Our wing and fuselage lines fit two-lug anchor nuts by the thousand, and the two rivet holes beside each bolt hole are drilled one at a time through a template, which is slow and often off pitch.
We want a hand-held, twin-spindle pneumatic nutplate drill that makes both rivet holes in one stroke.

1. The bolt hole is already there, 7.92 mm. The rivet holes lie either side of it, centred on it, 25.4 ± 0.1 mm apart.
2. Each hole is 2.49 mm with a 100 degree countersink. The tool takes our stock right-hand drill-countersinks: 4.76 mm shank, 33 mm from tip to shoulder, No. 8-32 thread. They run at 5,500 to 7,000 rpm.
3. Aluminium skins are 0.5 to 6 mm thick. Behind the near face there is 15 mm of free space.
4. Depth of cut is adjustable over at least 2 mm, in steps of 0.05 mm or finer.
5. The tool holds itself in place while it cuts, then lets go. One fitter works it, with a push of up to 150 N and a trigger pull of up to 25 N. People also lean on tools, so it must survive 800 N of thrust.
6. Shop air is 6.2 bar, up to 10 l/s of free air. The hose end is a 1/4-18 NPT male. Exhaust must blow away from the work and the face.
7. At most 340 mm long, 85 mm wide and 180 mm high, and 2 kg.
8. Chips must find their own way out, and cutters are changed with hand tools.
9. We need 1,000 a year, at a works cost of 650 euros or less.

# The design

The bolt hole is the only thing this tool can find its place from. Something must enter a 7.92 mm hole, fill it and hold the sheet, while two cutters come forward 12.7 mm either side of it. The load cases are a 150 N push, 6.2 bar inside, a stalled motor, and the 800 N lean, for which I take 890 N, or 445 N a cutter.

**Who pushes the cutters**

The first choice is a power feed or a hand feed. A power feed pushes off the clamped foot, so its thrust comes back through the collet and the clamp must always beat it. It also needs a second piston, a damper and a valve to put clamp before feed. At 650 euros I don't want those, and the brief allows a 150 N push, so the fitter feeds by hand. His thrust passes into the sheet and never unloads the clamp. The foot then presses on the sheet with the clamp force plus the feed spring.

That spring gives about 1.7 N/mm. Fitted at 26.5 mm from 42.5 mm free, it gives 27 N at rest and 48 N after the 12.7 mm feed. Of a 150 N push, 102 N is left at the end before drag in the bushes, or at most 51 N a cutter.

Foot, feed shaft, bracket and clamp cylinder form one carriage, which slides in the frame. The clamp's pull closes within it and takes nothing from the feed. The shaft is 14 mm, in two plain bushes. A draw bar on the pilot axis, guided in foot, frame and bracket, stops the carriage from turning.

The cylinder could sit on the pilot axis, between the spindles. With 6 mm spindles there is 19.4 mm between them, enough for a 16 mm bore with 1 mm walls and a little clearance: 0.62 × π/4 × (16² − 8²) = 93 N. Beside the head I can have 20 mm and 0.62 × π/4 × (20² − 8²) = 164 N, so it goes there, and a lift finger carries its pull across to the draw bar. The return spring takes 59 N with a 6 mm skin in the collet and 67 N at full stroke, which leaves 97 to 105 N before drag.

The shaft is stressed most at its 8.6 mm neck, by the bracket. The depth stop pushes 20.7 mm above it and the clamp pulls 31.1 mm above it: 150 × 20.7 + 105 × 31.1 = 6,400 N mm, over a section modulus of 62 mm³, is 103 MPa. Leaning on the tool with 890 N makes that 350 MPa, so the shaft is alloy steel.

**Two spindles off one motor**

Shaft, depth stop and draw bar stack above each other, which puts the pilot axis 27.6 mm above the motor. One gear on the motor axis driving both spindles would need centres of 30.4 mm. At the ratio I want, the spindle gears would then be 28.7 mm across, and they would clash at 25.4 mm. So a 19-tooth drive gear turns one 24-tooth idler, which turns both 17-tooth spindle gears the same way. The idler blocks the pilot axis, so the draw bar stops short of it; fully fed and drawn, its tail just enters the front of the gear case.

The vane motor has a 22 mm rotor in a 38 mm long liner. I expect about 26,000 rpm free. A planetary set of 14, 19 and 52 teeth gives 4.71 to 1 on the motor's own axis, and the spindles turn at 26,000 / 4.71 × 19/17 = 6,160 rpm. With an estimated 0.5 N m at stall, each spindle gets 0.5 × 4.71 × 17/19 / 2 = 1.05 N m.

The spindles are case-hardened steel and run directly in needle bearings. Thrust goes through the spindle gear into a needle thrust bearing in the cover. All four radial bearings sit in one milled aluminium frame, bored in one set-up, because that fixes the 25.4 mm.

The idler's hardened pin reaches forward out of the gear case, and its end is the anvil for the depth stop. The stop is an M5x0.5 screw with 20 notches, so a notch is 0.025 mm.

**Gripping a 7.92 mm hole**

The collet has four fingers and a 7.55 mm lip. A mandrel with a cone of 18 degrees a side pulls back 1.8 mm and spreads the lip to about 8.75 mm and the neck to 7.87 mm, which fills the hole. Then a shoulder on the mandrel seats, and the whole collet draws back up to 6.9 mm until the lip catches the far face. The collet's own spring holds it forward meanwhile, so that it spreads first. Collet and mandrel are hardened alloy steel. At rest the mandrel stands 11.8 mm ahead of the foot, inside the 15 mm allowed.

**One trigger for air and clamp**

The valve is a cartridge across the top of the grip. Its O-ring closes on a 5.5 mm circle: 0.62 × π/4 × 5.5² = 15 N, plus 3.5 N of spring, is about 18 N at the finger. A 6.7 mm circle would pass 25 N. Air rises to a chamber behind the motor and feeds both the motor and, through a 1 mm orifice and a tube, the cylinder. The orifice softens the collet's blow on the sheet. The cutter tips rest 3.5 mm inside the foot, so they can spin while the collet takes hold. Exhaust passes round the valve and down the grip through a sintered disc.

**Making a thousand a year**

The housing is a gravity die casting in A356. A pressure die is hard to pay back at this number, and milling a pistol shape from solid wastes most of the block. It wants one parting plane, draft, and stock on the bored seats. Frame and gear cover are milled 6061, with round inside corners, and anodised. The foot has open windows, a leg and a thin hood, so it is investment cast in steel, then faced and reamed. Bracket and lift finger are milled from free-cutting steel. Gears are hobbed, case hardened and bore-ground; the ring gear is broached right through. Shafts, motor plates, valve and cylinder pieces are turned, with grinding stock or thread reliefs where they need them. The trigger is moulded acetal. Bearings, bushes, drill bushes, cutters, fittings, seals, pins and screws are bought, and their catalogue sizes set the seats.

Assembly starts with the valve, which slides into the housing and is locked by a dog-point screw; silencer, strainer and inlet follow. The motor goes in as a stack and is keyed, and the gear nose, with planetary set and drive gear, screws in and clamps it. The head is built on the frame: bearings, bracket, shaft, finger, draw bar, gears, cover, cylinder. It screws onto the nose and a lock ring holds it upright. Cutters, springs, foot with collet, and mandrel follow, then the air tube.

**Against the brief**

- Hole pitch, 25.4 ± 0.1 mm: to be tested. The frame sets the pitch, but each 4.76 mm shank has 0.07 mm a side in its 4.9 mm drill bush, so two that lean apart are 0.14 mm out there, and over 0.2 mm at the sheet. Bushes of 4.8 mm must replace them, which makes these 0.04 and about 0.07 mm. Centring on the bolt hole: to be tested; the spread neck alone leaves 0.025 mm a side.
- Hole form and cutters: met. At 12.7 mm feed the tip stands 9.2 mm out and the countersink goes 0.9 mm deep.
- Speed: 6,160 rpm free, on paper, to be tested under load. If it loses over a tenth there, the gear ratio must change. Both spindles turn clockwise, seen from behind.
- Skins of 0.5 to 6 mm: met. A 0.5 mm skin takes 6.35 mm of the 6.9 mm draw, and the lip reaches past 6.85 mm. Space behind: met, 11.8 mm.
- Depth setting: met, 0.025 mm steps over 3 mm, for 0.05 over 2. One stop serves both cutters, so their lengths must be matched with shims at their shoulders, which aren't drawn yet.
- Holding itself: not met. I expect about 67 N at the collet after drag, and nearer 50 N while the motor pulls the pressure down. That is light. It steadies the foot, but won't resist a fitter who leans sideways. Nor can it carry the tool: 67 N, 7.5 mm from the foot's edge, balances 18 N of weight only 28 mm behind the sheet, and the motor sits over 170 mm back. More pull and a wider foot must be worked out.
- Letting go: to be tested. An 18 mm bore with a 34 N piston spring would leave only about 20 N over the collet spring, against up to 26 N of drag at 90 N of pull, and the collet could stay in the hole. So the piston spring gives 55 N at rest, which is 55 − 15 = 40 N to spare. Drag grows with the pull, to about 26 × 105 / 90 = 30 N, even with cylinder and seals greased, so 10 N is left. The 20 mm bore wins back the pull that this spring takes, and the cylinder stands 35.5 mm out, where its barrel clears the gear case by 1.3 mm.
- Push of 150 N: to be tested. The shaft's neck sees 103 MPa, before its notch and tightening; with these, it must be checked against yield and fatigue, and at 890 N too. And 51 N a cutter has yet to prove enough. Surviving 800 N: to be tested. Nothing damps the feed, so breakthrough depends on the fitter's hand; if the tool lunges, it must get a damper.
- Trigger: 18 N before the stem seal's drag; to be tested.
- Air: inlet met; use is estimated at 9 l/s, to be tested. Exhaust leaves at the bottom of the grip: met.
- Size: met at rest, 301 × 75 × 157.5 mm with the air tube, of 340 × 85 × 180. The tube bows out as the cylinder comes back, so the width at full feed is to be tested. Mass: met, 1.8 of 2 kg.
- Chips: they rise through 8 mm holes to side windows in the foot; to be tested. Cutter change: met, with the mandrel and one screw out and the foot off. The hose comes off first.
- Pinching: not met. The gap behind the foot closes from 16 to 3.3 mm in use, so a hood on the foot reaches 17 mm back round the frame and covers it through the whole stroke. The gap that closes at the depth stop is still bare, and no tool may go out until it is guarded for the working stroke. A guard there must let the bracket's arm and the cylinder pass, yet leave the stop, its nut and the spindle flats in reach. That has to be worked out, and the model doesn't have it yet. The lift finger can pinch too. Its gap to the bracket closes from 16 to 7.3 mm as the clamp draws, and its gap to the frame's front support closes from 21.9 to 0.5 mm as the tool returns to rest. Both are bare, and they too must be guarded before any tool goes out. So must the spindles, which turn bare for 54 mm ahead of the gear case and can catch a glove.
- Cost: not costed; that must be done, against 650 euros, before release. The hand feed, the catalogue bearings and the simple casting die serve it.

design.py (build123d, millimetres) builds the pieces and their assembly, and ends with product, the parts list, where each made piece names the folder of its shop programs. Its other words: bodies: what moves as one, the first standing still; joins: how the copies of a body hold; joints: a tree, each at 0 in the pose drawn; after: joints that move first; holds_by: the pair that keeps a setting, or hand, or load; flexible: thin and springy; stops: copies that meet at the end of a range; couples: gears, screws, belts and cables; followers: pushed along until they touch; springs: their two ends; cables: drawn only; order: each copy with the way it comes from, and how far; show: about six seconds of the product at work; stands: false if it is held, hung or bolted down; planet: wheels on a carrier; limbs: a latch, tab or flap that bends as part of its piece; yearly: how many are made in a year; spec: the ratings, loads, sizes and flows of such a product. Part 1 of 2:

FILE: design.py
"""Twin-spindle pneumatic nutplate drill. Most pieces run along their own z from their front face; places are (y, z) from the motor axis."""
from math import acos, asin, atan2, copysign, cos, degrees, pi, radians, sin, sqrt, tan

from build123d import *


CUT = Mode.SUBTRACT
UP = (Align.CENTER, Align.CENTER, Align.MIN)
DOWN = (Align.CENTER, Align.CENTER, Align.MAX)


def steps(*parts, start=0):
    """A turned outline (z, diameter) from steps (diameter, length) and cones (from, to, length)."""
    points = []
    for *sizes, length in parts:
        points += [(start, sizes[0]), (start := round(start + length, 3), sizes[-1])]
    return list(dict.fromkeys(points))


def polar(r, angle):
    return r * cos(radians(angle)), r * sin(radians(angle))


def led_in(d, length, angle):
    """The steps of a bore that an O-ring slides into: its lead-in and its land."""
    lead = round(LEAD_IN / 2 / tan(radians(angle)), 2)
    return (d + LEAD_IN, d, lead), (d, length - lead)


# Strokes and fits
SPREAD, DRAW, FEED, TRIGGER_TRAVEL = 1.8, 6.9, 12.7, 4  # DRAW is also the thickest sheet that the collet takes
PLAY, TIGHT, SNUG, BACKLASH = 0.04, 0.03, 0.02, 0.05
SEAT_688, SLIP_688, JOURNAL = 15.99, 16.005, 8.005  # N7, H6 and k5
CUP_OVER, WRAP_OVER = 0.03, 0.04  # drawn cups and wrapped bushes are sold this much oversize, and close to size in their seats
LEAD_IN, TURNED_LEAD, MILLED_LEAD = 0.5, 20, 30  # the mouth of an O-ring's bore is this much wider, at these angles

# Gears
PLANET_MODULE, SUN_TEETH, PLANET_TEETH, PLANETS = 0.5, 14, 19, 3
HEAD_MODULE, DRIVE_TEETH, IDLER_TEETH, SPINDLE_TEETH = 0.8, 19, 24, 17
RING_TEETH = SUN_TEETH + 2 * PLANET_TEETH
ORBIT = PLANET_MODULE * (SUN_TEETH + PLANET_TEETH) / 2
PLANET_W, PLANET_BORE, PLANET_PIN, RING_D, RING_W = 7.6, 5.01, 3, 31, 8.5
GEAR_W, GEAR_BORE, IDLER_W, IDLER_BORE, SPINDLE_GEAR_W, SPINDLE_GEAR_BORE = 7.7, 6, 8.2, 9.99, 7.9, 5
KEY_W, KEY_L, KEY_IN_SHAFT, KEY_IN_HUB = 2, 6, 1.2, 1  # DIN 6885

# Axes across the tool
SPACING = 25.4  # rivet holes of a 5/16 in two-lug nutplate
IDLER_Z = HEAD_MODULE * (DRIVE_TEETH + IDLER_TEETH) / 2
PILOT_Z = IDLER_Z + sqrt((HEAD_MODULE * (IDLER_TEETH + SPINDLE_TEETH) / 2) ** 2 - (SPACING / 2) ** 2)
PILOT, IDLER, SHAFT, CYLINDER = (0, PILOT_Z), (0, IDLER_Z), (0, -3.5), (-35.5, 19.5)
SPINDLES = [(-SPACING / 2, PILOT_Z), (SPACING / 2, PILOT_Z)]

# Stations along the tool, from the housing's front face
FOOT_X, SPINDLE_X, FRAME_X, BRACKET_X, NOSE_X, PLATE_X = -163.5, -127, -125, -85.5, -40.5, 10

# Housing. Barrel and pad rows: x, bottom, top, half width. Grip rows: front (x, z), back (x, z), half width
BARREL = [(0, -21.5, 21.5, 21.5), (4, -25, 21.5, 21.5), (30, -25, 21, 21.5), (50, -23.5, 20.6, 21.2), (80, -22, 20.3, 20.5), (88, -20.5, 18.8, 19), (94, -17, 14, 15), (97, -12, 9.5, 10)]
PAD = [(19, -5, 12, 18.5), (22, -10.5, 18, 23.5), (50, -8.5, 17.5, 23.3), (80, -6, 17, 22.3), (91, -4, 10, 14.5)]
GRIP = [((48, -4), (94, -4), 18), ((48, -14), (96.5, -12), 17.3), ((48.5, -25), (97.5, -19), 16), ((51, -38), (100, -29), 15.2), ((53.5, -45), (101.5, -33), 15), ((60, -49), (103, -37), 15),
        ((64, -57), (106, -44), 15), ((69, -75), (112.5, -65), 15), ((75.5, -100), (121.5, -95), 15), ((77.5, -107), (123, -102), 15), ((77, -111), (123.5, -106), 15.5)]
BARREL_FULL, PAD_FULL, PAD_WIDEST, GRIP_FULL, GRIP_W = 2.1, 2.3, 0.27, 2.6, 30
RAKE, VALVE_X, VALVE_Z = 16, 87, -23.5
GRIP_PLANE = Plane((VALVE_X, 0, VALVE_Z), x_dir=(cos(radians(RAKE)), 0, sin(radians(RAKE))), z_dir=(-sin(radians(RAKE)), 0, cos(radians(RAKE))))  # x along the valve, z up the grip
STUD_MIDDLE, STUD_TOP, STUD_ROWS, STUD_ACROSS, STUD_DOWN, STUD_H = -8.5, -18.2, 8, 8.6, 7.4, 0.9
VALVE_FACE, VALVE_SEAT, VALVE_FLOOR, VALVE_D, POCKET_D = -35.5, -6, 7, 13, 11
TRIGGER_ROOM, UNREAMED, VALVE_L = 19.5, 0.6, 24
INLET_AT, INLET_SEAT, INLET_BOSS, INLET_PASSAGE, INLET_DEPTH = 1.5, -88.5, 23, 8, 11.5
FEED_AT, EXHAUST_AT = -14.5, -24.5
DUCTS = [(EXHAUST_AT, 7.5, 17), (FEED_AT, 5.5, 14)]  # place, diameter and top
MUFFLER_AT, MUFFLER_D, MUFFLER_T, MUFFLER_SEAT, WELL_D, WELL_TOP = -20, 18, 4, -66, 16.5, -16
CIRCLIP_GROOVE = steps((19, 1.1), start=MUFFLER_SEAT - MUFFLER_T - 1.1)  # DIN 472
MOTOR_D, NOSE_THREAD, NOSE_PITCH, FINE_THREAD, SEAL_MOUTH, SEAL_ROOT, RELIEF = 34, 36, 1.5, 18, 18.3, 16.7, 1.5
MOTOR_ROOM = steps((NOSE_THREAD, 11.5), (NOSE_THREAD - NOSE_PITCH, 2.5), (MOTOR_D, 54), (30, 12))
INLET_ROOM = steps((25, 4), *led_in(SEAL_MOUTH, RELIEF, MILLED_LEAD), (FINE_THREAD, INLET_DEPTH - RELIEF), (FINE_THREAD - 1, 2.5), (INLET_PASSAGE, -INLET_SEAT - INLET_DEPTH - 2.5), start=INLET_SEAT - 4)
VALVE_ROOM = steps((TRIGGER_ROOM, 6), (VALVE_D, VALVE_L), (VALVE_D - 0.2, UNREAMED), (VALVE_D - 0.2, POCKET_D + LEAD_IN, 0.25), *led_in(POCKET_D, VALVE_FLOOR - VALVE_FACE - VALVE_L - UNREAMED - 0.25, MILLED_LEAD), start=-6)
BACK_X, PORT_Z, PORT_D = BARREL[-1][0], 3, 5
PORT_DEPTH, ORIFICE, KEY_SCREW_X, BUSH_SCREW_AT = 11.5, 1, 18.5, -19  # the orifice softens the collet's blow on the sheet

# Throttle
BUSH_D, BUSH_PORT, STEM_AT = VALVE_D - SNUG, 5, -46.5
BUSH = steps((BUSH_D, 6.5), (7, 7.5), (BUSH_D, VALVE_L - 14), (POCKET_D - 0.1, 2.5), (9.35, 1.4), (POCKET_D - 0.1, 1.1), (POCKET_D - 0.1, 10.2, 0.5))  # its ring passes clear of the ducts
BUSH_BORE = steps((4, 18), (4, 4.9, 0.3), (4.9, 10.2), (4.9, 6.05, 1))  # the valve's ring lands on the cone
DOG_D, DOG_L, DOG_FLOOR = 2.5, 2, 4.7  # point of the ISO 4028 M4 screw that holds the bush and turns its port upward
STEM = steps((3.6, 7), (4 - PLAY, 13), (2.3, 1.4), (4 - PLAY, 3.6), (2, 13.5), (4.5, 0.8), (3.65, 1.2), (7.5, 1.5), (5, 1.5))  # its tip is knurled for the trigger
STEM_FLAT, STEM_FLAT_AT, STEM_FLAT_L, STEM_PIN, STEM_PIN_AT = 1.2, 13.5, 7, 1.5, (2, 4.5)  # a pin across the flat keeps the trigger upright
TRIGGER_H, TRIGGER_W, TRIGGER_L, TRIGGER_DISH, TRIGGER_HOLE, TRIGGER_SOCKET = 16.5, 11, 11, 20, 3.5, 7

# Air inlet
INLET_D, INLET_L, INLET_FLATS, INLET_RIM, INLET_TURN = 22, 9, 19, 3, 110
INLET = steps((INLET_D - 2, INLET_D, 1), (INLET_D, INLET_L - 1), (SEAL_ROOT, RELIEF), (FINE_THREAD, 7.9), (FINE_THREAD, 16.8, 0.6))
NPT_D, NPT_CORE, NPT_PITCH, NPT_L, NPT_TAPER = 13.72, 11.1, 1.411, 11.5, 1 / 16  # 1/4-18 NPT, ASME B1.20.1: cut on the taper in a 7/16 in core, and drawn plain at the pipe's diameter
SCREEN_D, SCREEN_L = 16.8, 4
INLET_BORE = steps((NPT_D, NPT_L), (12.5, 2.5), (NPT_CORE, 5))  # thread, run-out and core

# Vane motor
ROTOR_D, ECCENTRIC, LINER_BORE, LINER_L, FRONT_PLATE_L, REAR_PLATE_L = 22, 1.5, 25.15, 38, 13, 7
SEAL_ANGLE, INLET_ANGLE, MOTOR_PORT_D, MOTOR_PORT_L = 170, 120, 5, 14
MOTOR_PIN, MOTOR_PORT, BORE_AT = polar(14.1, SEAL_ANGLE), polar(13.3, INLET_ANGLE), polar(-ECCENTRIC, SEAL_ANGLE)
LIFT_GROOVE_END, LIFT_GROOVE_W, LIFT_GROOVE_DEPTH = polar(6.5, INLET_ANGLE), 2, 0.8
MOTOR_PIN_D, PIN_HOLE, PIN_DEPTH, KEY_FLAT, KEY_FLAT_L = 2, 2.1, 4.2, 16, 8
EXHAUST_FLAT, EXHAUST_FROM, EXHAUST_FLOOR, EXHAUST_W, EXHAUST_SLOTS = 14.5, 6, 10.5, 5, (10, 21, 32)
VANES, VANE_T, VANE_H, VANE_L, VANE_BACK, SLOT_W, SLOT_ROOT = 4, 2, 6.5, 37.8, 1.5, 2.1, 4.3
SUN_W = 8
ROTOR = steps((7.95, SUN_W), (5.6, 6), (JOURNAL, 7.05), (ROTOR_D, LINER_L - 0.1), (JOURNAL, 7.05))
SPACER_BORE, SPACER_D, SPACER_L = 8.02, 10, 2.05  # ground to leave the rotor 0.05 clear of each plate
WASHER_D, WASHER_T, PLUG_BOSS, PLUG_L = 24, 1, 19, 4
FRONT_PLATE_BORE = steps((WASHER_D + 0.1, WASHER_T), (SLIP_688, 10), (12, 0.5), (SPACER_D + 0.1, 1.5))
REAR_PLATE = steps((MOTOR_D - PLAY, REAR_PLATE_L), (PLUG_BOSS, PLUG_L))
REAR_PLATE_BORE = steps((SPACER_D + 0.1, 1.5), (12, 0.5), (SLIP_688, 5 + PLUG_L))

# Gear nose and carrier
NOSE = steps((16.8, FINE_THREAD, 0.6), (FINE_THREAD, 13.4), (SEAL_ROOT, RELIEF), (20, 1), (38, 39, 0.5), (39, 23.2), (33.8, 2.3), (NOSE_THREAD, 7.1), (NOSE_THREAD, 34.2, 0.9))
NOSE_BORE = steps((12 - SNUG, 19.5), (SEAT_688, 5), (26, 17.5), (RING_D, RING_W))
NOSE_FLATS, NOSE_FLATS_TO, NOSE_TURN = 37, 27.5, 20
CARRIER = steps((6, 1.25), (4, 0.75), (GEAR_BORE, GEAR_W + 0.1), (8, 25.4), (10.5, 10), (10.5, 12.5, 1), (23, 6.5))
CARRIER_KEY, PIN_SEAT = 5.9, 4.1
LOCK_D, LOCK_FLATS, LOCK_L = 23, 21, 5.5

# Frame: spindle support, bar and gear case
FRAME_L, CASE_L, COVER_L, GEAR_ROOM, TIP_ROOM = 84, 17, 8, 8.5, 0.5
BAR_W, BAR_LOW, BAR_HIGH, UPRIGHT_L, SUPPORT_L, SUPPORT_R, CORNER = 21, -14, 7.5, 10, 13, 7, 3.2
CASE_R, CASE_FOOT, CASE_KNEE, CASE_HIP = 10.5, 12.5, -4, 11
BAR_CHAMFER, CHAMFER_FROM, CHAMFER_TO = 1, 18, 60
COVER_SCREWS, COVER_PIN = [(-14, 7), (14, 7), (0, 33)], (17.5, 16)
OILER_AT, OILER_D = 28, 5  # feeds the two shaft bushes
SHAFT_ROOM, SHAFT_BUSH_L, POST_SLOT_W, POST_SLOT_R, POST_SLOT_END = steps((18.5, 10.5), (16, 31), (15, 25.5)), 10, 15, 4, 66.5
SEAT_D, PILOT_SEAT, BUSH_SEAT, IDLER_PIN, CLIP_ROOM, TAIL_ROOM = 10 - SNUG, 12, 10, 6, (12, 2.5), (9, 4)
GEAR_ROOMS = [((0, 0), DRIVE_TEETH), (IDLER, IDLER_TEETH), *[(place, SPINDLE_TEETH) for place in SPINDLES]]
COVER_SEAT, IDLER_SEAT, COVER_TAP = steps((15.3, 4), (6, 1.5)), steps((IDLER_PIN + SNUG, 6), (IDLER_PIN - 0.2, 0.5), (3, 1.5)), 10
SPINDLE = steps((6, 78.1), (SPINDLE_GEAR_BORE + 0.01, SPINDLE_GEAR_W), (5 - PLAY, 4.5))  # the gear backs the thrust washer
CUTTER_THREAD, CUTTER_PITCH, SPINDLE_TAP = 4.17, 0.794, 8  # No. 8-32 UNC
SPINDLE_KEY, SPINDLE_FLATS, FLATS_AT, FLATS_L = 82, 5, 60, 10
DRILL_D, DRILL_L, SHANK_D, CUTTER_L, FLUTE_L, SINK_ANGLE = 2.49, 8.3, 4.76, 33, 16, 100  # No. 40 drill-countersink, its point

# Foot, feed shaft and bracket: one carriage, which carries the cylinder, so that the clamp's force closes in it
FOOT_L, FOOT_PLATE, WINDOW_L, WINDOW_R, LEG_L, LEG_W, LOBE_R, BOSS_R = 22.5, 3.5, 8.5, 2.2, 7, 20, 6.5, 7.5
FOOT_BOSS, FOOT_BOSS_L, DRILL_BUSH_D = 13, 2, 7.99
HOOD_L, HOOD_FLOOR, HOOD_PLAY, HOOD_WALL = 17, 2, 0.5, 1.2  # covers the gap that closes behind the foot
FOOT_BORE, LEG_BORE = steps((8, 9.5), (10, 15)), steps((14.5, 2.5), (8.5, 3), (14, 1.5), start=FOOT_L - LEG_L)
FEED_SHAFT = steps((14 - PLAY, 60.5), (8.6, RELIEF), (10, 6.9), (10, 8.8, 0.6))
SHAFT_TAP, SHAFT_FLATS, SHAFT_FLATS_AT, SHAFT_FLATS_L = 15, 12, 9, 7
BRACKET_T, BLOCK, NOSE_HOLE, NOSE_NUT_L = 5.5, 21, 14.2, 3.5
BRACKET_WEB, ARM_FROM, ARM_T, ARM_LOW, ARM_HIGH, COLUMN_R = (-23.5, -18), 3.5, 6, 10, 22, 7.5
POST_W, POST_T, POST_TOP, LUG_R, INSIDE_R = 7, 9, 11, 7, 2.2
STOP_THREAD, STOP_PITCH, STOP_D, TICKS, TICK_W, TICK_DEPTH = 5, 0.5, 11, 20, 1, 0.3  # a tick is 0.025 of countersink depth
DEPTH_STOP = steps((4.4, STOP_THREAD, 0.3), (STOP_THREAD, 10.7), (4.2, 1), (STOP_D, 3.8))

# Collet for a 0.312 in bolt hole: closed, its lip is 0.37 under the hole; spread, its neck fills the hole
LIP_D, LIP_L, NECK_D, TIP_SPREAD, SLIT_W, SLIT_L = 7.55, 1.6, 6.7, 0.65, 2, 17
COLLET = steps((6.4, LIP_D, 0.8), (LIP_D, 0.4), (LIP_D, NECK_D, 0.45), (NECK_D, 15.35), (7.87, 1), (9.9, 1.5))
COLLET_BORE = steps((6, 5.7, 0.45), (5.7, 17.55), (5.1, 1.5))
MANDREL = steps((5.4, 7.2, 0.9), (7.2, 0.6), (7.2, 5.5, 2.55), (5.5, 15.45), (5, 18.3), (3, 1.2), (4, 4.3), (4, 3, 0.5))
DRAW_BAR = steps((9.4, 10 - PLAY, 0.3), (10 - PLAY, 40.7), (8 - PLAY, 34), (8 - PLAY, 7, 0.5))
SLEEVE_BORE, SLEEVE_L, DRAW_BAR_TAP, DRIVER_SLOT = 7.4, 15, 7.5, (1.2, 0.8)
FINGER_T, FINGER_CRANK, FINGER_LOW, FINGER_HIGH, FINGER_R, FINGER_WEB, ROD_HOLE = 5, 5.5, 18.5, 24, 5, (-26.5, -20.2), 6.3
HUB_R, HUB_L, HUB_BORE, HUB_PIN = 6.5, 10, 8 - SNUG, 3

# Air cylinder, its bore and seals greased at assembly
TUBE_OD, BORE, BARREL_L, BARREL_THREAD, SPRING_CUP = 22, 20, 45, 16, 17.5
HEAD = steps((12.8, 14, 0.6), (14, 7.4), (12.5, RELIEF), (26, 16), (14.7, RELIEF), (BARREL_THREAD, 3.4), (BARREL_THREAD, 15, 0.5))
HEAD_BORE, HEAD_PORT = steps((BUSH_SEAT, 12.5), (8.2, 1), (10.6, 2), (8.2, 1), (10, 14.4)), 20
BARREL_BORE = steps(*led_in(16.3, RELIEF, TURNED_LEAD), (BARREL_THREAD, 3.9), (BORE, BARREL_L - 6.4), (BORE, 20.5, 1))  # the piston goes in from behind
CAP, CAP_PITCH = steps((24, 5.4), (24, 22.8, 0.6)), 0.5
CAP_BORE = steps((TUBE_OD, 3), (TUBE_OD + 0.1, 1), (1, 2))  # thread, its relief and the vent
ROD = steps((4.8, 6, 0.6), (6, 19.4), (6, 8 - PLAY, 2.5), (8 - PLAY, 41.9), (BORE - 0.2, 1.2), (17.35, 2), (BORE - 0.2, 3.8))
PISTON_CUP, ROD_THREAD = steps((SPRING_CUP, 3), start=ROD[-1][0] - 3), 6
ELBOW_H, ELBOW_REACH, ELBOW_HEX, ELBOW_INSERT, HOSE_D = 20.5, 24, 12, 15, 6
HOSE_RUN = [((117.5, -26, 3), (0, -1, 0)), ((97, -47, -3.5), (-1, -0.06, -0.33)), ((60, -48, -14), (-1, 0.08, -0.14)), ((15, -42.5, -16.5), (-1, 0.18, 0.1))]  # points and headings

# Springs: wire, outside, active coils, free and fitted length
VALVE_SPRING, COLLET_SPRING = (0.5, 6.5, 6, 19.5, 11.5), (0.7, 7, 8, 27.5, SLEEVE_L)
FEED_SPRING, PISTON_SPRING = (1.4, 18, 5, 42.5, 26.5), (1.5, 17, 10, 76, 35.1)


def half(outside, inside=()):
    """The half section of a turned piece."""
    inside = inside or [(outside[0][0], 0)]
    if inside[0][0] > outside[0][0]:
        inside = [(outside[0][0], 0), (inside[0][0], 0), *inside]
    if inside[-1][0] < outside[-1][0]:
        inside = [*inside, (inside[-1][0], 0), (outside[-1][0], 0)]
    return Face(Wire.make_polygon([(d / 2, 0, z) for z, d in dict.fromkeys([*outside, *inside[::-1]])]))


def turned(outside, inside=()):
    with BuildPart() as piece:
        revolve(half(outside, inside), Axis.Z)
    return piece.part


def sleeve(bore, outside, length, start=0):
    return turned(steps((outside, length), start=start), steps((bore, length), start=start))


def tapped(d, pitch, depth, start=0):
    """A blind tapped hole, with the core hole that runs on under it."""
    return steps((d, depth), (round(d - pitch, 1), round(2.5 * pitch, 1)), start=start)


def bores(outline, places, plane=Plane.XY):
    """Cuts a stepped hole at each place of the plane, along its normal."""
    with Locations(*[plane.location * Pos(place) for place in places]):
        add(turned(outline), mode=CUT)


def teeth(module, count, tip=1, root=1.25, thinner=BACKLASH):
    """The face of a 20 degree involute gear, with a tooth on its x axis."""
    pitch = module * count / 2
    base, low, high = pitch * cos(radians(20)), pitch - root * module, pitch + tip * module
    involute = lambda r: tan(a := acos(min(1, base / r))) - a
    side = lambda r: degrees((pi * module / 2 - thinner) / (2 * pitch) + involute(pitch) - involute(r))
    flank, edges = [max(base, low), pitch, high], []
    for middle in (k * 360 / count for k in range(count)):
        for way in (-1, 1):
            edges.append(Edge.make_three_point_arc(*[polar(r, middle + way * side(r)) for r in flank]))
            if base > low:
                edges.append(Edge.make_line(*[polar(r, middle + way * side(low)) for r in (low, base)]))
        edges.append(Edge.make_three_point_arc(*[polar(high, middle + k * side(high)) for k in (-1, 0, 1)]))
        edges.append(Edge.make_three_point_arc(*[polar(low, middle + a) for a in (side(low), 180 / count, 360 / count - side(low))]))
    return Face(Wire(edges))


def oval(a, b, width, full, widest):
    """A section of the housing, from point a to point b on the parting plane, and fuller than an ellipse."""
    a, b = Vector(a[0], 0, a[1]), Vector(b[0], 0, b[1])
    swell = lambda v: copysign(abs(round(v, 9)) ** (2 / full), v)
    points = [a + (b - a) * (widest + swell(u) * (widest if u < 0 else 1 - widest)) + Vector(0, width * swell(v), 0) for u, v in (polar(1, k * 22.5) for k in range(16))]
    return Wire(Edge.make_spline(points, periodic=True, parameters=list(range(17))))


def flowing(rows, full, widest=0.5, count=30):
    """A smooth body through rows (a, b, half width), lofted at even steps so that it doesn't bulge."""
    rows = [(*a, *b, w) for a, b, w in rows]
    gaps = [max(abs(v - u) for u, v in zip(p, q)) for p, q in zip(rows, rows[1:])]
    rates = [[(v - u) / h for u, v in zip(p, q)] for p, q, h in zip(rows, rows[1:], gaps)]
    slopes = [rates[0], *([2 * u * v / (u + v) if u * v > 0 else 0 for u, v in zip(p, q)] for p, q in zip(rates, rates[1:])), rates[-1]]
    sections = []
    for i in range(count):
        s, k = i * sum(gaps) / (count - 1), 0
        while k < len(gaps) - 1 and s > gaps[k]:
            s, k = s - gaps[k], k + 1
        t, h = s / gaps[k], gaps[k]
        r = [(1 + 2 * t) * (1 - t) ** 2 * u + t * (1 - t) ** 2 * h * p + t * t * (3 - 2 * t) * v + t * t * (t - 1) * h * q for u, v, p, q in zip(rows[k], rows[k + 1], slopes[k], slopes[k + 1])]
        sections.append(oval(r[:2], r[2:4], r[4], full, widest))
    return Solid.make_loft(sections)


def along_valve(at):
    return Plane(GRIP_PLANE.from_local_coords((at, 0, 0)), x_dir=(0, 1, 0), z_dir=GRIP_PLANE.x_dir)


def housing_form():
    """The outside of the casting: barrel, side pads, studded grip and inlet boss."""
    with BuildPart() as stud:
        for size, high in ((1, 0), (0.1, 1 + STUD_H)):
            with BuildSketch(Plane.XY.offset(high)):
                Polygon(*[(u * size, v * size) for u, v in ((3, 0), (0, 4), (-3, 0), (0, -4))])
        loft()
    with BuildPart() as form:
        for rows, *shape in ((BARREL, BARREL_FULL), (PAD, PAD_FULL, PAD_WIDEST)):
            add(flowing([((x, low), (x, high), width) for x, low, high, width in rows], *shape))
        add(flowing(GRIP, GRIP_FULL))
        toe, heel = (Vector(x, 0, z) for x, z in GRIP[-1][:2])
        with BuildSketch(Plane(toe, x_dir=(0, 1, 0), z_dir=heel - toe)):
            Polygon((0, 0.1), (-20, 0.8), (-20, -1), (20, -1), (20, 0.8), align=None)
        extrude(amount=60, both=True, mode=CUT)  # draft under the grip
        with Locations(GRIP_PLANE * Pos(INLET_AT, 0, INLET_SEAT)):
            Cone(INLET_BOSS / 2, INLET_BOSS / 2 - 1, 10, align=UP)
        studs = [(k - (1 + row % 2) / 2, row) for row in range(STUD_ROWS) for k in range(2 + row % 2)]
        with Locations(*[GRIP_PLANE * Pos(STUD_MIDDLE + k * STUD_ACROSS, side * (GRIP_W / 2 - 1 - 0.45 * k * k), STUD_TOP - row * STUD_DOWN) * Rot(-90 * side, 0, 0) for k, row in studs for side in (-1, 1)]):
            add(stud)
    return form.part


def make_housing():
    with BuildPart() as housing:
        add(housing_form())
        bores(MOTOR_ROOM, [(0, 0)], Plane.YZ)
        bores(steps((PORT_D - 0.8, BACK_X - PORT_DEPTH - 79), (PORT_D, PORT_DEPTH), start=79), [(0, PORT_Z)], Plane.YZ)
        bores(steps((4, 12), start=-27), [(KEY_SCREW_X, 0)])
        bores(VALVE_ROOM, [(0, 0)], along_valve(VALVE_FACE))
        bores(INLET_ROOM, [(INLET_AT, 0)], GRIP_PLANE)
        bores(steps((MUFFLER_D, MUFFLER_SEAT - INLET_SEAT), (WELL_D, WELL_TOP - MUFFLER_SEAT), start=INLET_SEAT), [(MUFFLER_AT, 0)], GRIP_PLANE)
        bores(CIRCLIP_GROOVE, [(MUFFLER_AT, 0)], GRIP_PLANE)
        bores(steps((4, GRIP_W), start=-GRIP_W), [(BUSH_SCREW_AT, 0)], Plane(GRIP_PLANE.location * Plane.XZ.location))
        for duct, d, top in DUCTS:
            bores(steps((d, top - INLET_SEAT), start=INLET_SEAT), [(duct, 0)], GRIP_PLANE)
    return housing.part


def make_valve_bush():
    with BuildPart() as bush:
        revolve(half(BUSH, BUSH_BORE), Axis.Z)
        bores(steps((BUSH_PORT, VALVE_D), start=-VALVE_D), [(0, FEED_AT - VALVE_FACE)], Plane.XZ)
        bores(steps((DOG_D + 0.1, VALVE_D), start=DOG_FLOOR), [(0, BUSH_SCREW_AT - VALVE_FACE)], Plane.YZ)
        bores(steps((STEM_PIN, 2 * VALVE_D), start=-VALVE_D), [STEM_PIN_AT], Plane.XZ)
    return bush.part


def make_valve_stem():
    with BuildPart() as stem:
        revolve(half(STEM), Axis.Z)
        with Locations((STEM_FLAT, 0, STEM_FLAT_AT)):
            Box(VALVE_D, VALVE_D, STEM_FLAT_L, align=(Align.MIN, Align.CENTER, Align.CENTER), mode=CUT)
    return stem.part


def make_trigger():
    with BuildPart() as trigger:
        with BuildSketch():
            RectangleRounded(TRIGGER_W, TRIGGER_H, 2.5)
        extrude(amount=-TRIGGER_L, taper=1)
        with Locations(Pos(0, 0, 1.6 - TRIGGER_L - TRIGGER_DISH) * Rot(0, 90, 0)):
            Cylinder(TRIGGER_DISH, TRIGGER_W, mode=CUT)
        Cylinder(TRIGGER_HOLE / 2, TRIGGER_SOCKET, align=DOWN, mode=CUT)
        with BuildSketch():
            with GridLocations(0, 10.2, 1, 2):
                SlotOverall(7, 2.6)
        extrude(amount=-TRIGGER_SOCKET, taper=1, mode=CUT)
    return trigger.part


def make_inlet_bushing():
    return with_flats(turned(INLET, INLET_BORE), INLET_FLATS, INLET_L, INLET_RIM)


def make_rotor():
    with BuildPart() as rotor:
        revolve(half(ROTOR[2:]), Axis.Z)
        extrude(teeth(PLANET_MODULE, SUN_TEETH, tip=0.95), SUN_W, (0, 0, 1))
        with BuildSketch():
            with PolarLocations(SLOT_ROOT, VANES):
                Rectangle(ROTOR_D, SLOT_W, align=(Align.MIN, Align.CENTER))
        extrude(amount=ROTOR[-1][0], mode=CUT)
    return rotor.part


def make_rotor_spacer():
    return sleeve(SPACER_BORE, SPACER_D, SPACER_L)


def make_vane():
    with BuildPart() as vane:
        with BuildSketch():
            with BuildLine():
                Polyline((0, VANE_BACK - VANE_H), (0, 0), (VANE_L, 0), (VANE_L, VANE_BACK - VANE_H))
                ThreePointArc((0, VANE_BACK - VANE_H), (VANE_L / 2, -VANE_H), (VANE_L, VANE_BACK - VANE_H))
            make_face()
        extrude(amount=VANE_T / 2, both=True)
    return vane.part


def make_liner():
    with BuildPart() as liner:
        Cylinder((MOTOR_D - PLAY) / 2, LINER_L, align=UP)
        bores(steps((LINER_BORE, LINER_L)), [BORE_AT])
        bores(steps((MOTOR_PORT_D, MOTOR_PORT_L), start=LINER_L - MOTOR_PORT_L), [MOTOR_PORT])
        for start in (0, LINER_L - PIN_DEPTH):
            bores(steps((MOTOR_PIN_D, PIN_DEPTH), start=start), [MOTOR_PIN])
        with Locations((0, -EXHAUST_FLAT, EXHAUST_FROM)):
            Box(MOTOR_D, MOTOR_D, LINER_L, align=(Align.CENTER, Align.MAX, Align.MIN), mode=CUT)
        with Locations(*[(0, -EXHAUST_FLOOR, z) for z in EXHAUST_SLOTS]):
            Box(MOTOR_D, MOTOR_D, EXHAUST_W, align=(Align.CENTER, Align.MAX, Align.CENTER), mode=CUT)
    return liner.part


def make_front_plate():
    with BuildPart() as plate:
        revolve(half(steps((MOTOR_D - PLAY, FRONT_PLATE_L)), FRONT_PLATE_BORE), Axis.Z)
        bores(steps((PIN_HOLE, PIN_DEPTH), start=FRONT_PLATE_L - PIN_DEPTH), [MOTOR_PIN])
        with Locations((0, -KEY_FLAT, FRONT_PLATE_L)):
            Box(MOTOR_D, MOTOR_D, KEY_FLAT_L, align=(Align.CENTER, Align.MAX, Align.MAX), mode=CUT)
    return plate.part


def make_rear_plate():
    with BuildPart() as plate:
        revolve(half(REAR_PLATE, REAR_PLATE_BORE), Axis.Z)
        bores(steps((PIN_HOLE, PIN_DEPTH)), [MOTOR_PIN])
        bores(steps((MOTOR_PORT_D, REAR_PLATE_L)), [MOTOR_PORT])
        with BuildSketch():
            SlotArc(Edge.make_line(MOTOR_PORT, LIFT_GROOVE_END), LIFT_GROOVE_W)
        extrude(amount=LIFT_GROOVE_DEPTH, mode=CUT)  # leads air under the vanes
    return plate.part


def with_flats(blank, across, length, start=0):
    with BuildPart() as piece:
        add(blank)
        with Locations((across, 0, start), (-across, 0, start)):
            Box(across, across, length, align=UP, mode=CUT)
    return piece.part


def make_gear_nose():
    return with_flats(turned(NOSE, NOSE_BORE), NOSE_FLATS, NOSE_FLATS_TO)


def make_lock_ring():
    return with_flats(sleeve(FINE_THREAD, LOCK_D, LOCK_L), LOCK_FLATS, LOCK_L)


def ring_teeth():
    return teeth(PLANET_MODULE, RING_TEETH, tip=1.25, root=0.8, thinner=-BACKLASH)


def make_ring_gear():
    with BuildPart() as ring:
        Cylinder(RING_D / 2 + TIGHT, RING_W, align=UP)
        extrude(ring_teeth(), RING_W, (0, 0, 1), mode=CUT)
    return ring.part


def spur_gear(module, count, width, bore, keyed=False):
    with BuildPart() as gear:
        extrude(teeth(module, count), width, (0, 0, 1))
        bores(steps((bore, width)), [(0, 0)])
        if keyed:
            Box(bore / 2 + KEY_IN_HUB, KEY_W, width, align=(Align.MIN, Align.CENTER, Align.MIN), mode=CUT)
    return gear.part


def make_planet():
    return spur_gear(PLANET_MODULE, PLANET_TEETH, PLANET_W, PLANET_BORE)


def make_drive_gear():
    return spur_gear(HEAD_MODULE, DRIVE_TEETH, GEAR_W, GEAR_BORE, keyed=True)


def make_idler():
    return spur_gear(HEAD_MODULE, IDLER_TEETH, IDLER_W, IDLER_BORE)


def make_spindle_gear():
    return spur_gear(HEAD_MODULE, SPINDLE_TEETH, SPINDLE_GEAR_W, SPINDLE_GEAR_BORE, keyed=True)


def make_key():
    with BuildPart() as key:
        with BuildSketch(Plane.YZ):
            SlotOverall(KEY_L, KEY_W, rotation=90)
        extrude(amount=KEY_W)
    return key.part


def keyed_in(shaft, middle):
    """A key, or the seat for it, on the x side of a shaft."""
    return Pos(shaft / 2 - KEY_IN_SHAFT, 0, middle) * make_key()


def make_carrier():
    with BuildPart() as carrier:
        revolve(half(CARRIER), Axis.Z)
        bores(steps((PLANET_PIN - 0.1, UNREAMED), (PLANET_PIN - SNUG, PIN_SEAT), start=CARRIER[-1][0] - PIN_SEAT - UNREAMED), [polar(ORBIT, k * 360 / PLANETS) for k in range(PLANETS)])
        add(keyed_in(GEAR_BORE, CARRIER_KEY), mode=CUT)
    return carrier.part


def make_spindle():
    with BuildPart() as spindle:
        revolve(half(SPINDLE, tapped(CUTTER_THREAD, CUTTER_PITCH, SPINDLE_TAP)), Axis.Z)
        add(keyed_in(SPINDLE_GEAR_BORE, SPINDLE_KEY), mode=CUT)
        with BuildSketch(Plane.YZ):
            with Locations(*[(side * (SPINDLE_FLATS / 2 + 3), FLATS_AT) for side in (-1, 1)]):
                SlotOverall(FLATS_L + 3, 6, rotation=90)
        extrude(amount=3, both=True, mode=CUT)
    return spindle.part


def case_outline():
    with BuildSketch() as case:
        wide, top = SPACING / 2 + CASE_R, PILOT_Z + CASE_R
        side = [(CASE_FOOT, BAR_LOW), (CASE_FOOT, CASE_KNEE), (wide, CASE_HIP), (wide, top)]
        Polygon(*side, *[(-y, z) for y, z in side[::-1]], align=None)
        fillet(case.vertices().group_by(Axis.Y)[-1], CASE_R)
        fillet(case.vertices().group_by(Axis.Y)[1] + case.vertices().group_by(Axis.Y)[2], 8)
        fillet(case.vertices().group_by(Axis.Y)[0], 2)
    return case.sketch


def front_outline(more=0):
    """The outline of the frame's front, or one that runs round it at a distance."""
    with BuildSketch() as front:
        with Locations((0, BAR_LOW - more)):
            Rectangle(BAR_W + 2 * more, PILOT_Z - BAR_LOW, align=(Align.CENTER, Align.MIN))
        with Locations(PILOT):
            SlotCenterToCenter(SPACING, 2 * (SUPPORT_R + more))
            Circle(BOSS_R + more)
        fillet(front.vertices().filter_by(lambda v: abs(abs(v.X) - BAR_W / 2 - more) < 0.01 and v.Y > 0), 2 - more)
    return front.sketch


def make_frame():
    case_front = FRAME_L - CASE_L
    with BuildPart() as frame:
        extrude(front_outline(), SUPPORT_L, (0, 0, 1))
        with Locations((0, BAR_LOW)):
            Box(BAR_W, BAR_HIGH + CORNER - BAR_LOW, case_front, align=(Align.CENTER, Align.MIN, Align.MIN))
        with BuildSketch(Plane.YZ):
            with Locations((BAR_HIGH, UPRIGHT_L)):
                RectangleRounded(PILOT_Z - SUPPORT_R - BAR_HIGH, case_front - UPRIGHT_L, CORNER, align=Align.MIN)
        extrude(amount=SPACING, both=True, mode=CUT)
        with BuildSketch(Plane.XZ.offset(-BAR_HIGH - 1)):
            with Locations(*[(side * (BAR_W / 2 + 0.5), (CHAMFER_FROM + CHAMFER_TO) / 2) for side in (-1, 1)]):
                SlotCenterToCenter(CHAMFER_TO - CHAMFER_FROM, 2 * BAR_CHAMFER + 3, rotation=90)
        extrude(amount=BAR_CHAMFER + 1.2, taper=45, mode=CUT)
        bores(steps((OILER_D, BAR_HIGH), start=-BAR_HIGH), [(0, OILER_AT)], Plane.XZ)
        with BuildSketch(Plane.XZ.offset(-SHAFT[1])):
            with Locations((0, POST_SLOT_FROM)):
                RectangleRounded(POST_SLOT_W, POST_SLOT_END - POST_SLOT_FROM, POST_SLOT_R, align=(Align.CENTER, Align.MIN))
        extrude(amount=-PILOT_Z, mode=CUT)  # for the bracket's post
        extrude(Pos(0, 0, case_front) * case_outline(), CASE_L, (0, 0, 1))
        for place, count in GEAR_ROOMS:
            bores(steps((HEAD_MODULE * (count + 2) + 2 * TIP_ROOM, GEAR_ROOM), start=FRAME_L - GEAR_ROOM), [place])
        bores(steps(CLIP_ROOM, start=FRAME_L - GEAR_ROOM - CLIP_ROOM[1]), [(0, 0)])
        bores(steps((SEAT_D, FRAME_L)), SPINDLES)
        bores(steps((PILOT_SEAT, SUPPORT_L)), [PILOT])
        bores(steps(TAIL_ROOM, start=case_front), [PILOT])
        bores(SHAFT_ROOM, [SHAFT])
        for d, place in ((IDLER_PIN - TIGHT, IDLER), (4 - SNUG, COVER_PIN)):
            bores(steps((d, CASE_L), start=case_front), [place])
        bores(tapped(4, 0.7, COVER_TAP), [(-y, z) for y, z in COVER_SCREWS], Plane((0, 0, FRAME_L), (-1, 0, 0), (0, 0, -1)))
    return frame.part


def make_gear_cover():
    with BuildPart() as cover:
        extrude(case_outline(), COVER_L, (0, 0, 1))
        bores(COVER_SEAT, SPINDLES)
        bores(IDLER_SEAT, [IDLER])
        for d, places in ((FINE_THREAD, [(0, 0)]), (4 + SNUG, [COVER_PIN]), (4.5, COVER_SCREWS)):
            bores(steps((d, COVER_L)), places)
    return cover.part


def foot_form():
    with BuildPart() as foot:
        with BuildSketch():
            with Locations(PILOT):
                SlotCenterToCenter(SPACING, 2 * LOBE_R)
                Circle(BOSS_R)
        extrude(amount=FOOT_L)
        with BuildSketch(Plane.XY.offset(FOOT_L - LEG_L)):
            with Locations(SHAFT):
                Circle(LEG_W / 2)
                Rectangle(LEG_W, PILOT_Z - SHAFT[1], align=(Align.CENTER, Align.MIN))
        extrude(amount=LEG_L)
        fillet(foot.edges().filter_by(Axis.Z).filter_by(lambda e: abs(abs(e.center().X) - LEG_W / 2) < 0.01 and e.center().Y > 0), 2.6)
        with BuildSketch(Plane.XZ.offset(-PILOT_Z)):
            with Locations(*[(side * (BOSS_R - 1 + SPACING / 2), FOOT_PLATE + WINDOW_L / 2) for side in (-1, 1)]):
                RectangleRounded(SPACING, WINDOW_L, WINDOW_R)
        extrude(amount=BOSS_R, both=True, mode=CUT)  # chip windows
        extrude(Pos(0, 0, FOOT_L - HOOD_FLOOR) * front_outline(HOOD_PLAY + HOOD_WALL), HOOD_FLOOR + HOOD_L, (0, 0, 1))
        extrude(Pos(0, 0, FOOT_L) * front_outline(HOOD_PLAY), HOOD_L, (0, 0, 1), mode=CUT)  # the frame's front slides in the hood
    return foot.part


def make_foot():
    with BuildPart() as foot:
        add(foot_form())
        with Locations((*PILOT, FOOT_L)):
            Cylinder(FOOT_BOSS / 2, FOOT_BOSS_L, align=UP)
        bores(FOOT_BORE, [PILOT])
        bores(steps((DRILL_BUSH_D, FOOT_L)), SPINDLES)  # chips rise round the cutters to the windows
        bores(LEG_BORE, [SHAFT])
    return foot.part


def make_feed_shaft():
    return with_flats(turned(FEED_SHAFT, tapped(8, 1.25, SHAFT_TAP)), SHAFT_FLATS, SHAFT_FLATS_L, SHAFT_FLATS_AT - SHAFT_FLATS_L / 2)


def make_depth_stop():
    with BuildPart() as stop:
        revolve(half(DEPTH_STOP), Axis.Z)
        with PolarLocations(STOP_D / 2 + TICK_W / 2 - TICK_DEPTH, TICKS):
            Cylinder(TICK_W / 2, DEPTH_STOP[-1][0], align=UP, mode=CUT)
    return stop.part


def make_mandrel():
    with BuildPart() as mandrel:
        revolve(half(MANDREL), Axis.Z)
        Box(10, *DRIVER_SLOT, align=UP, mode=CUT)
    return mandrel.part


def make_collet():
    with BuildPart() as collet:
        revolve(half(COLLET, COLLET_BORE), Axis.Z)
        with PolarLocations(0, 2, angular_range=180):
            Box(2 * LIP_D, SLIT_W, SLIT_L, align=UP, mode=CUT)
    return collet.part


def make_draw_bar():
    with BuildPart() as bar:
        revolve(half(DRAW_BAR, steps((SLEEVE_BORE, SLEEVE_L)) + tapped(4, 0.7, DRAW_BAR_TAP, SLEEVE_L)), Axis.Z)
        bores(steps((HUB_PIN, 2 * HUB_R), start=-HUB_R), [(0, DRAW_BAR_PIN)], Plane.XZ)
    return bar.part


def make_lift_finger():
    outer, inner = FINGER_WEB
    with BuildPart() as finger:
        with BuildSketch() as arm:
            Polygon((CYLINDER[0], CYLINDER[1] - FINGER_R), (inner, FINGER_LOW), (0, FINGER_LOW), Vector(PILOT) + polar(HUB_R, -45), (0, FINGER_HIGH), (CYLINDER[0], FINGER_HIGH), align=None)
            for place, r in ((CYLINDER, FINGER_R), (PILOT, HUB_R)):
                with Locations(place):
                    Circle(r)
            fillet(arm.vertices().sort_by_distance((-HUB_R, FINGER_HIGH, 0))[0], INSIDE_R)
        extrude(amount=FINGER_CRANK + HUB_L)
        with Locations((inner, 0, 0)):
            Box(60, 80, FINGER_CRANK, align=(Align.MIN, Align.CENTER, Align.MIN), mode=CUT)
        with Locations((outer, 0, FINGER_T)):
            Box(60, 80, 2 * HUB_L, align=(Align.MAX, Align.CENTER, Align.MIN), mode=CUT)
        for d, place in ((HUB_BORE, PILOT), (ROD_HOLE, CYLINDER)):
            bores(steps((d, FINGER_CRANK + HUB_L)), [place])
        bores(steps((HUB_PIN, 40), start=-40), [(0, FINGER_CRANK + HUB_L / 2)], Plane.XZ)
    return finger.part


def make_bracket():
    (outer, inner), arm_to, ear = BRACKET_WEB, ARM_FROM + ARM_T, BLOCK - 2
    with BuildPart() as bracket:
        with BuildSketch() as outline:
            Polygon((CYLINDER[0], ARM_LOW), (-POST_W / 2, ARM_LOW), (-POST_W / 2, SHAFT[1]), (POST_W / 2, SHAFT[1]), (POST_W / 2, ARM_LOW), (COLUMN_R, ARM_LOW),
                    (COLUMN_R, PILOT_Z), (-COLUMN_R, PILOT_Z), (-COLUMN_R, ARM_HIGH), (CYLINDER[0], ARM_HIGH), align=None)
            with Locations(CYLINDER):
                RectangleRounded(ear, ear, 4)
            for place, r in ((PILOT, COLUMN_R), (SHAFT, LUG_R)):
                with Locations(place):
                    Circle(r)
            corners = [(CYLINDER[0] + ear / 2, ARM_HIGH), (-COLUMN_R, ARM_HIGH), *[(side * POST_W / 2, z) for side in (-1, 1) for z in (ARM_LOW, SHAFT[1] + LUG_R)]]
            fillet([outline.vertices().sort_by_distance((*corner, 0))[0] for corner in corners], INSIDE_R)
        extrude(amount=ARM_FROM + POST_T)
        for corner, align in (((inner, 0, ARM_FROM), (Align.MIN, Align.CENTER, Align.MAX)), ((outer, 0, BRACKET_T), (Align.MAX, Align.CENTER, Align.MIN)),
                              ((0, POST_TOP, arm_to), (Align.CENTER, Align.MIN, Align.MIN)), ((-COLUMN_R, 0, arm_to), (Align.MAX, Align.CENTER, Align.MIN))):
            with Locations(corner):
                Box(80, 80, 20, align=align, mode=CUT)
        for d, place in ((NOSE_HOLE, CYLINDER), (BUSH_SEAT, PILOT), (STOP_THREAD, IDLER), (10, SHAFT)):
            bores(steps((d, ARM_FROM + POST_T)), [place])
        with BuildSketch(Plane.XY.offset(arm_to)):
            with Locations((COLUMN_R, IDLER_Z)):
                SlotCenterToCenter(2 * COLUMN_R - STOP_D - TICK_W, TICK_W)
        extrude(amount=-TICK_DEPTH, mode=CUT)  # the depth stop's index mark
    return bracket.part


def make_cylinder_head():
    with BuildPart() as head:
        revolve(half(HEAD, HEAD_BORE), Axis.Z)
        Box(BLOCK, BLOCK, HEAD[-1][0], align=UP, mode=Mode.INTERSECT)
        bores(steps((PORT_D, BLOCK / 2)), [(0, HEAD_PORT)], Plane.XZ)
    return head.part


def make_cylinder_barrel():
    return turned(steps((BLOCK - 1, 3), (TUBE_OD, BARREL_L - 3)), BARREL_BORE)  # its neck clears the elbow's hexagon


def make_cylinder_cap():
    with BuildPart() as cap:
        revolve(half(CAP, CAP_BORE), Axis.Z)
        with Locations((0, 0, CAP[-1][0])):
            Box(2 * TUBE_OD, *DRIVER_SLOT, align=DOWN, mode=CUT)
    return cap.part


def make_piston_rod():
    return turned(ROD, PISTON_CUP)


def make_spring(sizes):
    wire, outside, _, _, fitted = sizes
    return sleeve(outside - 2 * wire, outside, fitted)


# Bought parts
def make_cutter():
    sink = (SHANK_D - DRILL_D) / 2 / tan(radians(SINK_ANGLE / 2))
    with BuildPart() as cutter:
        revolve(half(steps((0.3, DRILL_D, 0.7), (DRILL_D, DRILL_L - 0.7), (DRILL_D, SHANK_D, sink), (SHANK_D, CUTTER_L - DRILL_L - sink), (CUTTER_THREAD, 6.5))), Axis.Z)
        with BuildSketch(mode=Mode.PRIVATE) as flutes:
            with PolarLocations(1.5, 2):
                Circle(1.15)
        for flute in flutes.faces():
            add(Solid.extrude_linear_with_rotation(flute, (0, 0, 0), (0, 0, FLUTE_L), 360), mode=CUT)
        with Locations(Pos(0, 0, CUTTER_L - 3) * Rot(90, 0, 0)):
            Cylinder(0.8, SHANK_D, mode=CUT)  # takes a tommy pin
    return cutter.part


def make_screw(d, length, head=(), high=0, dog=0):
    with BuildPart() as screw:
        revolve(half(steps(*[(DOG_D, dog)] * (dog > 0), (0.77 * d, d, 0.12 * d), (d, length - dog - 0.12 * d), *head, start=-length)), Axis.Z)
        with BuildSketch(Plane.XY.offset(high)):
            RegularPolygon(0.29 * d, 6)
        extrude(amount=-0.45 * d, mode=CUT)
    return screw.part


def make_restrictor():
    with BuildPart() as plug:
        add(make_screw(PORT_D, 5))
        bores(steps((ORIFICE, 5), start=-5), [(0, 0)])
    return plug.part


def make_circlip():
    outer, lug, width, gap, hole = CIRCLIP_GROOVE[0][1] / 2, 4.1, 2.2, 4.5, 2  # DIN 472 18 x 1
    reach = outer - lug + hole
    turn = degrees(asin((gap / 2 + hole) / reach))
    with BuildPart() as ring:
        with BuildSketch():
            Circle(outer)
            with Locations((0, -0.2 * width)):
                Circle(outer - 0.8 * width, mode=CUT)
            with PolarLocations(outer, 2, -90 - turn, 2 * turn, endpoint=True):
                Rectangle(2 * lug, 2 * hole)
            Circle(outer, mode=Mode.INTERSECT)
            Rectangle(gap, 2 * outer, align=(Align.CENTER, Align.MAX), mode=CUT)
            with PolarLocations(reach, 2, -90 - turn, 2 * turn, endpoint=True):
                Circle(hole / 2, mode=CUT)
        extrude(amount=1)
    return ring.part


def make_nut(d, across, high):
    with BuildPart() as nut:
        with BuildSketch():
            RegularPolygon(across / 2, 6, major_radius=False)
        extrude(amount=high)
        revolve(half(steps((across, 1.2 * across, 0.6), (1.2 * across, high - 1.2), (1.2 * across, across, 0.6)), steps((d, high))), Axis.Z, mode=Mode.INTERSECT)
    return nut.part


def make_clip():
    with BuildPart() as clip:
        add(sleeve(4, 9, 0.7))
        Box(9, 3.4, 0.7, align=(Align.MIN, Align.CENTER, Align.MIN), mode=CUT)
    return clip.part


def make_o_ring(bore, cord):
    return Torus((bore + cord) / 2, cord / 2)


def make_pin(d, length):
    return turned(steps((0.8 * d, d, 0.1 * d), (d, length - 0.2 * d), (d, 0.8 * d, 0.1 * d)))


def make_cup_plug():
    return turned(steps((16 + PLAY, PLUG_L)), steps((14.4, PLUG_L - 0.8)))


def make_oiler():
    with BuildPart() as oiler:
        revolve(half(steps((OILER_D + 0.05, 3.5), (6, 0.6), (6, 5.2, 0.4), start=-3.5), steps((2, 0.5), start=0.5)), Axis.Z)
        Sphere(1)
    return oiler.part


def make_elbow_stud():
    with BuildPart() as stud:
        add(make_nut(2.5, ELBOW_HEX, 6))
        add(sleeve(2.5, PORT_D, 14, start=-4))
    return stud.part


def make_elbow_body():
    with BuildPart() as body:
        revolve(half(steps((12, 8.5), (12, 9, 1), (9, ELBOW_H - 15.5), start=6)), Axis.Z)
        with Locations(Pos(0, 0, ELBOW_H) * Rot(0, 90, 0)):
            Sphere(4.5)
            add(turned(steps((9, 8), (9, 13.5, 1), (13.5, ELBOW_REACH - 14.5))))
            add(turned(steps((2.5, ELBOW_REACH - ELBOW_INSERT + 1.25), (HOSE_D, ELBOW_INSERT - 8), (9.5, 8), start=-1.25)), mode=CUT)
        with Locations(Pos(8.5, 0, ELBOW_H - 8) * Rot(90, 0, 0)):
            Cylinder(3.2, 6)
            Cylinder(1.6, 6, mode=CUT)  # mounting eye
        bores(steps((PORT_D, 4), (2.5, ELBOW_H - 10), start=6), [(0, 0)])
    return body.part


def make_elbow_ring():
    return Pos(ELBOW_REACH - 7, 0, ELBOW_H) * Rot(0, 90, 0) * turned(steps((9.5, 1.5), (13, 2.3)), steps((8, 3.8)))


def make_elbow_collar():
    return Pos(ELBOW_REACH - 8, 0, ELBOW_H) * Rot(0, 90, 0) * turned(steps((9.4, 1), (8, 4), (13.5, 2.2), (13.5, 12, 0.8)), steps((HOSE_D, 8)))


# Where things stand
AXIS_H = -GRIP_PLANE.from_local_coords((INLET_AT - INLET[0][1] / 2, 0, INLET_SEAT - INLET_L)).Z
LINER_X = PLATE_X + FRONT_PLATE_L
REAR_PLATE_X, ROTOR_X = LINER_X + LINER_L, PLATE_X - SUN_W
RING_X = PLATE_X - RING_W
CARRIER_X = RING_X - CARRIER[-1][0]
COVER_X = FRAME_X + FRAME_L
CASE_X, GEAR_X, SPINDLE_GEAR_X = COVER_X - CASE_L, COVER_X - IDLER_W, COVER_X - SPINDLE_GEAR_W
IDLER_PIN_X = COVER_X + IDLER_SEAT[3][0] - 24  # its front end is the depth stop's anvil
ARM_X = BRACKET_X + ARM_FROM
POST_SLOT_FROM, DEPTH_STOP_X = ARM_X - FRAME_X, IDLER_PIN_X - FEED - DEPTH_STOP[-1][0]
HEAD_X = BRACKET_X + BRACKET_T - HEAD[4][0]
BARREL_X, PORT_X = BRACKET_X + BRACKET_T + 16, HEAD_X + HEAD_PORT
CAP_X, ROD_X = BARREL_X + BARREL_L - CAP_BORE[3][0], HEAD_X - 33
FOOT_BACK_X = FOOT_X + FOOT_L
SHAFT_X = FOOT_X + LEG_BORE[-2][0]
COLLET_X = FOOT_X - DRAW - LIP_L
MANDREL_X, FLANGE_X = COLLET_X - SPREAD - MANDREL[2][0], COLLET_X + COLLET[-1][0]
HUB_X, DRAW_BAR_PIN = FLANGE_X + DRAW_BAR[2][0], DRAW_BAR[2][0] + HUB_L / 2
FINGER_X = HUB_X - FINGER_CRANK
PISTON_SEAT_X = ROD_X + PISTON_CUP[0][0]


def at(x, place=(0, 0), turn=0):
    return Plane.YZ.location * Pos(place[0], place[1] + AXIS_H, x) * Rot(0, 0, turn)

def on_valve(along):
    return Pos(0, 0, AXIS_H) * along_valve(along).location


def in_grip(across, up):
    return Pos(0, 0, AXIS_H) * GRIP_PLANE.location * Pos(across, 0, up)


def meshed(turn, count, toward, other):
    """The turn of a gear that meshes with a given one, seen from which it lies at the angle toward."""
    return toward + 180 + (180 - (turn - toward) * count) / other


def vane_reach(angle):
    along, across = polar(-ECCENTRIC, SEAL_ANGLE - angle)
    return along + sqrt((LINER_BORE / 2) ** 2 - (abs(across) + VANE_T / 2) ** 2) - 0.01


VANE_ANGLES, PLANET_ANGLES = [k * 360 / VANES for k in range(VANES)], [k * 360 / PLANETS for k in range(PLANETS)]
PLANET_TURNS = [meshed(0, SUN_TEETH, a, PLANET_TEETH) for a in PLANET_ANGLES]
IDLER_TURN = meshed(0, DRIVE_TEETH, 90, IDLER_TEETH)
SPINDLE_TURNS = [meshed(IDLER_TURN, IDLER_TEETH, degrees(atan2(z - IDLER_Z, y)), SPINDLE_TEETH) for y, z in SPINDLES]
ELBOWS = [at(BACK_X, (0, PORT_Z), 180), at(PORT_X, (CYLINDER[0], CYLINDER[1] - BLOCK / 2)) * Rot(90, 0, 90)]
INLET_MOUTH, FLIP = in_grip(INLET_AT, INLET_SEAT - INLET_L), Rot(180, 0, 0)

if __name__ == "__main__":
    def on_spindles(x, part):
        return [at(x, place, turn) * part for place, turn in zip(SPINDLES, SPINDLE_TURNS)]

    vane, planet, spacer, nut = make_vane(), make_planet(), make_rotor_spacer(), make_nut(ROD_THREAD, 10, 5.2)
    needles, bush = sleeve(6 + PLAY, 10 + CUP_OVER, 8), sleeve(14, 16 + WRAP_OVER, SHAFT_BUSH_L)
